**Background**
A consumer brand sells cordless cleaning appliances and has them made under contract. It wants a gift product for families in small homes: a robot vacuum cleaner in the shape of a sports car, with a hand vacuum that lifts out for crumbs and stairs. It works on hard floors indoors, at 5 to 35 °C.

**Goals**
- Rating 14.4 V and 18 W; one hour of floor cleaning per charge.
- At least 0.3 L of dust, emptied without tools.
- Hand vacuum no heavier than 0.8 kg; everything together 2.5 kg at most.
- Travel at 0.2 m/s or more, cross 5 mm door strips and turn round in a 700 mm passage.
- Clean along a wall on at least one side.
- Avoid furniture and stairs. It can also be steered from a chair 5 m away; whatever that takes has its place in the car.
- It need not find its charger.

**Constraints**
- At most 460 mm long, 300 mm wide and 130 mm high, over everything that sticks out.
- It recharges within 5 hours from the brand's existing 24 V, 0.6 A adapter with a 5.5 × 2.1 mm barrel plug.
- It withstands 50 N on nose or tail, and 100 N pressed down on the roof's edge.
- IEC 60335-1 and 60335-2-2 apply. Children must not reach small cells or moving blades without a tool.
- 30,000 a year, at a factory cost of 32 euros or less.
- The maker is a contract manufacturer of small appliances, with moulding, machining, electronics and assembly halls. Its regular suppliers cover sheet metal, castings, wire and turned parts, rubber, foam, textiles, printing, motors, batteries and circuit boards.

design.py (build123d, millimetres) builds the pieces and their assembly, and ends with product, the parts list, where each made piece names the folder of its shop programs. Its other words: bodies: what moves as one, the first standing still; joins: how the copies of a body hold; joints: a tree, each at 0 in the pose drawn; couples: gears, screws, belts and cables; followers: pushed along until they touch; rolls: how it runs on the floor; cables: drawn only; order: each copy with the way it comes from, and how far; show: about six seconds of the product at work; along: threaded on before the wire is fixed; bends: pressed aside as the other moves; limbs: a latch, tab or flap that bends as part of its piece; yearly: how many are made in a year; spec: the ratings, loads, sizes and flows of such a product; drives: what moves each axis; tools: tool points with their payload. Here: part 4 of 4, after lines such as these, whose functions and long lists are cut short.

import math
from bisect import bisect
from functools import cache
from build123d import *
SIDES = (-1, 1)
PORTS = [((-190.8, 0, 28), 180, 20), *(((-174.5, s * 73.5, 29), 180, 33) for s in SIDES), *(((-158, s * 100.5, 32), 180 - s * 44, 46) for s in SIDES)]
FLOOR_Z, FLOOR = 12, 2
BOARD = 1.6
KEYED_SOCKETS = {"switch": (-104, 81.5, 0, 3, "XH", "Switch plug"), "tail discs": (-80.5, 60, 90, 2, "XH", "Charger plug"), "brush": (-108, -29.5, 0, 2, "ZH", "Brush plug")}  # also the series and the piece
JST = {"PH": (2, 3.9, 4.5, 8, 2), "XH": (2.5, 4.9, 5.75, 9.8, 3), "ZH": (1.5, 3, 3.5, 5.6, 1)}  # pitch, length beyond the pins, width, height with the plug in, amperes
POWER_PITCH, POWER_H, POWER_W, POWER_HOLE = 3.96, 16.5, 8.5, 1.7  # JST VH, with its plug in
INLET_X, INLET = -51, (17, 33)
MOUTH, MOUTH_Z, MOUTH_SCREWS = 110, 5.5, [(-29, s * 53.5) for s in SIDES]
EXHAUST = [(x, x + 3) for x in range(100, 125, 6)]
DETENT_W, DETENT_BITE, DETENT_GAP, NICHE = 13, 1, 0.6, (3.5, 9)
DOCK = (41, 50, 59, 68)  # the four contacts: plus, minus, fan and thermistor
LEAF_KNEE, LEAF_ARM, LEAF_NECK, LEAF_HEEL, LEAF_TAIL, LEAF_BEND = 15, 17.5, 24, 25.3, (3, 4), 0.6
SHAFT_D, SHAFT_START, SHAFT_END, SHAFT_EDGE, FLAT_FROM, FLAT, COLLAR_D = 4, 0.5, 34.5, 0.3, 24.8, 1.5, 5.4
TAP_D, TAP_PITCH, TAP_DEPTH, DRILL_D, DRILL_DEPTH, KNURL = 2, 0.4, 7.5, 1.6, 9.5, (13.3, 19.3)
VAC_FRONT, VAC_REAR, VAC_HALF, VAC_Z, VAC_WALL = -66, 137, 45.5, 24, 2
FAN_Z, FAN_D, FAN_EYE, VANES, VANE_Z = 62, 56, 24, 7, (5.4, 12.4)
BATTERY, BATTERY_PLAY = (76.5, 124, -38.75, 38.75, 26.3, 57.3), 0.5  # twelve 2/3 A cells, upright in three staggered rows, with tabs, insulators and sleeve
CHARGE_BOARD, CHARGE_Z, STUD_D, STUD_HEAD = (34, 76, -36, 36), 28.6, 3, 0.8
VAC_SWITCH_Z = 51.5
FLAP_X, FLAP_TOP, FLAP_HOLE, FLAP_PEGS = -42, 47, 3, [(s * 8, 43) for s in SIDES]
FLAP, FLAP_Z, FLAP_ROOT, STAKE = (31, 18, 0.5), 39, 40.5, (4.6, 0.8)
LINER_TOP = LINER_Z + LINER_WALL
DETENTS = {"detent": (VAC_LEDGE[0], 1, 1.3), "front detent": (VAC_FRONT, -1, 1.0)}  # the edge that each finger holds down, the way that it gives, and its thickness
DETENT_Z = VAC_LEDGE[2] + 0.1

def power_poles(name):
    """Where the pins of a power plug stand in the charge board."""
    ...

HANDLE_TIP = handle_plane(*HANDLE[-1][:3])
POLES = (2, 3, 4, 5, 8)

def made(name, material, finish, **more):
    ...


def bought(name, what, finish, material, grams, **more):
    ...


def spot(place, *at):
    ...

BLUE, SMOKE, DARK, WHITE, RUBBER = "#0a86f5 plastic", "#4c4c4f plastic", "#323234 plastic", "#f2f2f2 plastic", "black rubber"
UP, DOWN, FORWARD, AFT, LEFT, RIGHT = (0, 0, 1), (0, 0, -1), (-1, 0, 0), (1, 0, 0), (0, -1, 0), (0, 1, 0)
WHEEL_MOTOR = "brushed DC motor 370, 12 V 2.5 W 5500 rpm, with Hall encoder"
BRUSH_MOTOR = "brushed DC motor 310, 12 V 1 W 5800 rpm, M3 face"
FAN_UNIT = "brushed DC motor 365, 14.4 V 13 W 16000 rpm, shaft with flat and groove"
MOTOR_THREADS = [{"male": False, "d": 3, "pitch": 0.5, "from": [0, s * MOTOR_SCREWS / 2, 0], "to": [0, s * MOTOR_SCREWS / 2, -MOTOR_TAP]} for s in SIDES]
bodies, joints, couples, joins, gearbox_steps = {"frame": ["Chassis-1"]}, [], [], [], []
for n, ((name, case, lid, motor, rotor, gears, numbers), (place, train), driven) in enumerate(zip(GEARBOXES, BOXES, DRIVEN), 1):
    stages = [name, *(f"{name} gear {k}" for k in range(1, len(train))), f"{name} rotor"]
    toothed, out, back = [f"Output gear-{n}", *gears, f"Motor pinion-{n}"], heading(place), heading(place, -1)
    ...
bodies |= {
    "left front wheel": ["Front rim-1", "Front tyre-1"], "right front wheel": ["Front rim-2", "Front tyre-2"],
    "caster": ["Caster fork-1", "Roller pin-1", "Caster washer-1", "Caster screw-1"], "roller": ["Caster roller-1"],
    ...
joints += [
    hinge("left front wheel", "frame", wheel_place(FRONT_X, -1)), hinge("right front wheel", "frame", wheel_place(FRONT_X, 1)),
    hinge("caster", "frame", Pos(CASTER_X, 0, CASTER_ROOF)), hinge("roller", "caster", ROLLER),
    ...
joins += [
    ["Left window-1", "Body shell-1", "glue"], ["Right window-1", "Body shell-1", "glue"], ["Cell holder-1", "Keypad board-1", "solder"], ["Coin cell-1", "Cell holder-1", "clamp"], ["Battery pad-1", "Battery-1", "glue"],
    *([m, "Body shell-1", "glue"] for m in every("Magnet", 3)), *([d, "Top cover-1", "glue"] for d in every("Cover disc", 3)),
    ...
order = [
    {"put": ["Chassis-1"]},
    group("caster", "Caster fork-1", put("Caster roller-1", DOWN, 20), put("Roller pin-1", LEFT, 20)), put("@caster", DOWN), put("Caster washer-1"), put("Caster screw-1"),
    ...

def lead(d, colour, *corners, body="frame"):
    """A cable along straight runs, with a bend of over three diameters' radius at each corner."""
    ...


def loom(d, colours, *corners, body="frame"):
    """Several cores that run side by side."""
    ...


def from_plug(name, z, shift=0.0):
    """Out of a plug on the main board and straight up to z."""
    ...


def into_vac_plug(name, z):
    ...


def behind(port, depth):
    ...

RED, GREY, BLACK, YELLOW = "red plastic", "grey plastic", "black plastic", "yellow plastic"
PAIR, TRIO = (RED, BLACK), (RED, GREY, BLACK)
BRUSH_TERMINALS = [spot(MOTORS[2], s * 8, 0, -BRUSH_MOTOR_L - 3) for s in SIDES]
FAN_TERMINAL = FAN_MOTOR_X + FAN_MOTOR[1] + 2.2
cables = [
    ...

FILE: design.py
    *(lead(1, colour, *from_plug("brush", 54, JST["ZH"][0] / 2 * s), (-106 + 2 * s, -44, 60), (-100 + 2 * s, -47, z + 6), (x, y, z + 6), (x, y, z)) for s, colour, (x, y, z) in zip(SIDES, (RED, BLACK), BRUSH_TERMINALS)),
    lead(1.4, BLACK, *from_plug("sonar 1", 50), (-152, 24, 46), (-170, 3, 38), (-178, 0, 28), behind(PORTS[0], 0)),
    lead(1.4, BLACK, *from_plug("sonar 2", 49), (-139, -38, 52), (-143, -60, 50), (-155, -73.5, 40), behind(PORTS[1], 8), behind(PORTS[1], 0)),
    lead(1.4, BLACK, *from_plug("sonar 3", 50), (-146, 70, 46), behind(PORTS[2], 9), behind(PORTS[2], 0)),
    lead(1.4, BLACK, *from_plug("sonar 4", 50), (-137, -60, 53), (-145, -80, 48), behind(PORTS[3], 8), behind(PORTS[3], 0)),
    lead(1.4, BLACK, *from_plug("sonar 5", 50), (-141, 82, 48), behind(PORTS[4], 8), behind(PORTS[4], 0)),
    *(lead(1.2, colour, *from_plug("dock", 48, 2 * k - 3), (-72.4, 27 + 2 * k, 48), (-72.4, 27 + 2 * k, 17), (x - 11, 27 + 2 * k, 17), (x - 1.5, LEAF_HEEL + 1.2, 17)) for k, (x, colour) in enumerate(zip(DOCK, (RED, BLACK, BLUE, YELLOW)))),
    *(lead(1.2, colour, (BATTERY[0], 11, z), (56, 11, z), (56, -4, z), (71.5, -4, z), (71.5, y, z), (x + POWER_H, y, z), body="hand vacuum")
      for colour, z, (x, y) in zip((RED, YELLOW, BLACK), (33.6, 34.9, 36.2), power_poles("battery"))),
    *(lead(1.2, colour, (FAN_TERMINAL, 9 * s, FAN_Z + 0.2), (FAN_TERMINAL, 9 * s, 82.6), (x, 9 * s, 82.6), (x, y, 82.6), (x, y, CHARGE_Z + BOARD + POWER_H), body="hand vacuum") for s, colour, (x, y) in zip(SIDES, PAIR, power_poles("fan"))),
    *loom(0.9, PAIR, (VAC_REAR - 7.5, 0, VAC_SWITCH_Z), (126, 0, VAC_SWITCH_Z), (126, 17, VAC_SWITCH_Z + 1), (126, 17, 58.7), (84, 19, 58.7), *into_vac_plug("switch", 58.7), body="hand vacuum"),
    *loom(1, PAIR, spot(HANDLE_TIP.location, 0, 0, -11), (152, 0, 87), (137, 0, 87.6), (124, 0, 91.8), (108, 0, 93.5), (66, 0, 94.5), (64, 18, 86), *into_vac_plug("socket", 85), body="hand vacuum")]

product = {
    "name": "Car-shaped robot vacuum with lift-out hand vacuum",
    "yearly": 30000,
    "pieces": {
        **made("Body shell", "ABS", BLUE), **made("Nose fascia", "ABS", BLUE), **made("Tail panel", "ABS", BLUE),
        **made("Left window", "ABS", SMOKE), **made("Right window", "ABS", SMOKE), **made("Top cover", "PC", SMOKE), **made("Cover disc", "steel DC01", "zinc steel"),
        **made("Chassis", "ABS", DARK), **made("Bay liner", "ABS", "#4a4a4a plastic"), **made("Floor mouth", "ABS", DARK),
        **made("Scraper", "rubber", RUBBER), **made("Docking cuff", "silicone", "grey rubber"), **made("Dock contact", "phosphor bronze", "gold", flexible=True),
        **made("Sonar sleeve", "silicone", "#d8d8d8 plastic"), **made("Tail disc", "brass C260", "black nickel"),
        **made("Keypad bezel", "ABS", SMOKE), **made("Keypad face", "ABS", "#c2c2c4 plastic"), **made("Key mat", "silicone", "#555557 plastic"),
        **made("Main board", "FR4", "green plastic"), **made("Keypad board", "FR4", "green plastic"), **made("Display board", "FR4", "green plastic"), **made("Charge board", "FR4", "green plastic"),
        **made("Wheel gear case", "ABS", DARK), **made("Wheel gear lid", "ABS", DARK), **made("Brush gear case", "ABS", DARK), **made("Brush gear lid", "ABS", DARK),
        **made("Motor pinion", "PA6", WHITE), **made("Wheel gear", "acetal (POM)", WHITE), **made("Brush gear", "acetal (POM)", WHITE), **made("Output gear", "PA6", WHITE),
        **made("Output shaft", "free-cutting steel 11SMnPb30", "steel", threads=[{"male": False, "d": TAP_D, "pitch": TAP_PITCH, "from": [0, 0, SHAFT_END], "to": [0, 0, SHAFT_END - TAP_DEPTH]}]),
        **made("Rear rim", "ABS", "#ececee plastic"), **made("Front rim", "ABS", "#ececee plastic"), **made("Rear tyre", "TPE", RUBBER), **made("Front tyre", "TPE", RUBBER),
        **made("Stub axle", "cold-heading steel C10C", "nickel"), **made("Roller pin", "cold-heading steel C10C", "nickel"), **made("Caster fork", "acetal (POM)", DARK), **made("Caster roller", "PA6", WHITE),
        **made("Brush hub", "PA6", DARK), **made("Felt washer", "felt", "grey felt"),
        **made("Left housing", "ABS", WHITE), **made("Right housing", "ABS", WHITE), **made("Battery door", "ABS", WHITE), **made("Battery pad", "foam", "grey foam"),
        **made("Dust cup", "PC", "clear", set=True), **made("Inlet flap", "silicone", "grey rubber"),
        **made("Filter holder", "PP", WHITE), **made("Cup seal", "silicone", "#d8d8d8 plastic"), **made("Fan gasket", "foam", "grey foam"), **made("Fan guard", "ABS", WHITE),
        **made("Impeller", "PA6-GF30", DARK), **made("Impeller shroud", "PA6-GF30", DARK), **made("Motor ring", "rubber", RUBBER), **made("Dock stud", "brass C260", "gold"),
        **{name: {"bought": "TAPPING 2.9x9.5"} for name in ("Body screw", "Fascia screw", "Tail screw", "Board screw", "Drive screw", "Brush drive screw", "Caster screw", "Mouth screw", "Liner screw", "Housing screw")},
        **{name: {"bought": "TAPPING 2.2x6.5"} for name in ("Keypad screw", "Display screw", "Lid screw", "Sensor screw", "Contact screw", "Low housing screw", "Door screw", "Socket screw")},
        # Motor and hub screws are bought with a nylon locking patch
        "Motor screw": {"bought": "ISO7045 M3x5"}, "Hub screw": {"bought": "ISO7045 M2x8", "finish": "blackened steel"}, "Gear pin": {"bought": "ISO2338 2x16"}, "Impeller clip": {"bought": "DIN6799 1.5"},
        "Caster washer": {"bought": "ISO7089 M4"}, "Magnet": {"bought": "MAGNET 6x3"},
        **bought("Bush", "sintered bronze plain bush 4 x 7 x 4, oiled", "bronze", "sintered bronze", 0.7), **bought("Small bush", "sintered bronze plain bush 3 x 6 x 4, oiled", "bronze", "sintered bronze", 0.55),
        # The mass of each rotor is counted with its can
        **bought("Wheel motor", WHEEL_MOTOR, "zinc steel", "steel", 55, threads=MOTOR_THREADS), **bought("Wheel motor shaft", WHEEL_MOTOR, "steel", "steel", 0.8),
        **bought("Brush motor", BRUSH_MOTOR, "zinc steel", "steel", 27, threads=MOTOR_THREADS), **bought("Brush motor shaft", BRUSH_MOTOR, "steel", "steel", 0.6),
        **bought("Fan motor", FAN_UNIT, "zinc steel", "steel", 63), **bought("Fan motor shaft", FAN_UNIT, "steel", "steel", 1.3),
        **bought("Battery", "NiMH battery pack 14.4 V 1500 mAh, 12 x 2/3 A, with thermistor and 60 C thermostat", "#2f9e55 plastic", "steel", 285),
        **bought("Sonar", "ultrasonic transducer 40 kHz, 10 mm", "#3a3a3a paint", "aluminium", 0.8),
        **bought("Cliff sensor", "infrared reflective cliff sensor 5 V 20 mA", "black plastic", "ABS", 1.5),
        **bought("Main switch", "rocker switch KCD11, 3 A", "black plastic", "PA6", 2), **bought("Fan switch", "slide switch 2 A", "black plastic", "PA6", 1.5),
        **bought("Wing socket", "DC socket 5.5 x 2.1, with two screw ears", "black plastic", "PA6", 1.5),
        **bought("Coin cell", "CR2032 lithium coin cell 3 V", "nickel", "steel", 3), **bought("Cell holder", "spring clip for a 20 mm coin cell, Keystone 3034", "nickel", "phosphor bronze", 0.7),
        **bought("Battery plug", "JST VH connector, 3 way, side-entry header with plug, 10 A", "#f0ead8 plastic", "PA6", 1.8), **bought("Fan plug", "JST VH connector, 2 way, header with plug, 10 A", "#f0ead8 plastic", "PA6", 1.2),
        **bought("Handle socket", "DC socket 5.5 x 2.1, grooved", "black plastic", "PA6", 1.5),
        **bought("Key switch", "tactile switch PTS810", "black plastic", "PA6", 0.1), **bought("Digit", "seven-segment LED digit 0.39 inch", "#2a2a2a plastic", "PC", 1),
        **bought("Lamp", "red LED lamp, 3 mm, on a spacer", "#d9d9e0 plastic", "PC", 0.1), **bought("Light sensor", "infrared remote receiver 38 kHz, TSOP38238, on a spacer", "black plastic", "PC", 0.3),
        **{k: v for n in POLES for k, v in bought(f"Plug {n} way", f"JST PH connector, {n} way, header with plug, 2 A", "#f0ead8 plastic", "PA6", 0.15 * n).items()},

        **{k: v for *_, n, series, piece in KEYED_SOCKETS.values() for k, v in bought(piece, f"JST {series} connector, {n} way, header with plug, {JST[series][4]} A", "#f0ead8 plastic", "PA6", 0.08 * JST[series][0] * n).items()},
        **bought("Tuft", "tuft of nylon bristles, 0.2 mm", "#2b2b2b plastic", "PA6", 0.5), **bought("Filter", "washable nonwoven filter cup 46 x 42", "#e2e2e2 fabric", "fabric", 2)},
    "bodies": bodies, "joins": joins, "joints": joints, "couples": couples,
    "drives": [{"joint": "left wheel", "by": ["Wheel motor-1", "Wheel motor shaft-1"], "rated": 0.07, "peak": 0.24, "speed": 460},
               {"joint": "right wheel", "by": ["Wheel motor-2", "Wheel motor shaft-2"], "rated": 0.07, "peak": 0.24, "speed": 460},
               {"joint": "side brush", "by": ["Brush motor-1", "Brush motor shaft-1"], "rated": 0.03, "peak": 0.08, "speed": 900},
               {"joint": "fan", "by": ["Fan motor-1", "Fan motor shaft-1"], "rated": 0.006, "peak": 0.03, "speed": 96000}],
    "tools": [{"on": "Dust cup-1", "at": [-25, 0, 45], "payload_kg": 0.1}],
    "rolls": {"along": list(FORWARD), "wheels": [["left wheel", "Rear tyre-1"], ["right wheel", "Rear tyre-2"], ["roller", "Caster roller-1"]]},
    "limbs": [{"name": "flap", "of": "Inlet flap-1", "box": [[-16, -10, -1], [16, FLAP_ROOT - FLAP_Z, 1]], "at": [FLAP_X + FLAP[2], 0, FLAP_ROOT], "axis": list(LEFT), "range": [0, 60]},
              *({"name": name, "of": "Bay liner-1", "box": [[x - 2.4, -DETENT_W / 2 - 0.4, LINER_TOP + 0.3], [x + 2.4, DETENT_W / 2 + 0.4, DETENT_Z + 6]],
                 "at": [x + way * (DETENT_GAP + thickness / 2), 0, LINER_TOP], "axis": [0, way, 0], "range": [0, 5]} for name, (x, way, thickness) in DETENTS.items())],
    "followers": [{"joint": name, "between": [name, "Left housing-1"], "toward": -1} for name in DETENTS],
    "bends": [["Docking cuff-1", "Dust cup-1"]],
    "cables": cables,
    "order": order,
    "show": [{"move": {"roll": 300, "left front wheel": 550, "right front wheel": -550, "side brush": 900, "fan": 3600}, "seconds": 2.4, "steady": True}, {"move": {"cover": 150}, "seconds": 0.9},
             {"move": {"hand vacuum": 100, "remote": 30, "fan": 5400}, "seconds": 1.1}, {"move": {"hand vacuum": 0, "remote": 0}, "seconds": 0.8}, {"move": {"cover": 0}, "seconds": 0.8}],
    "spec": {"size": [411, 272, 118], "grams": 2200, "volts": 14.4, "watts": 18, "run_hours": 1,
             "loads": [{"joint": "left wheel", "newton_metres": 0.24}, {"joint": "right wheel", "newton_metres": 0.24}, {"on": "Nose fascia-1", "newtons": 50, "way": list(AFT), "at": [-191, 25, 28]},
                       {"on": "Tail panel-1", "newtons": 50, "way": list(FORWARD), "at": [210, 30, 65]}, {"on": "Body shell-1", "newtons": 100, "way": list(DOWN), "at": [45, 56.4, 113]}],
             "flows": [{"of": "air", "in": [INLET_X, 0, MOUTH_Z + 2], "out": [EXHAUST[2][0] + 1.5, 0, FLOOR_Z + 1], "open": {"flap": 60}}]},
}
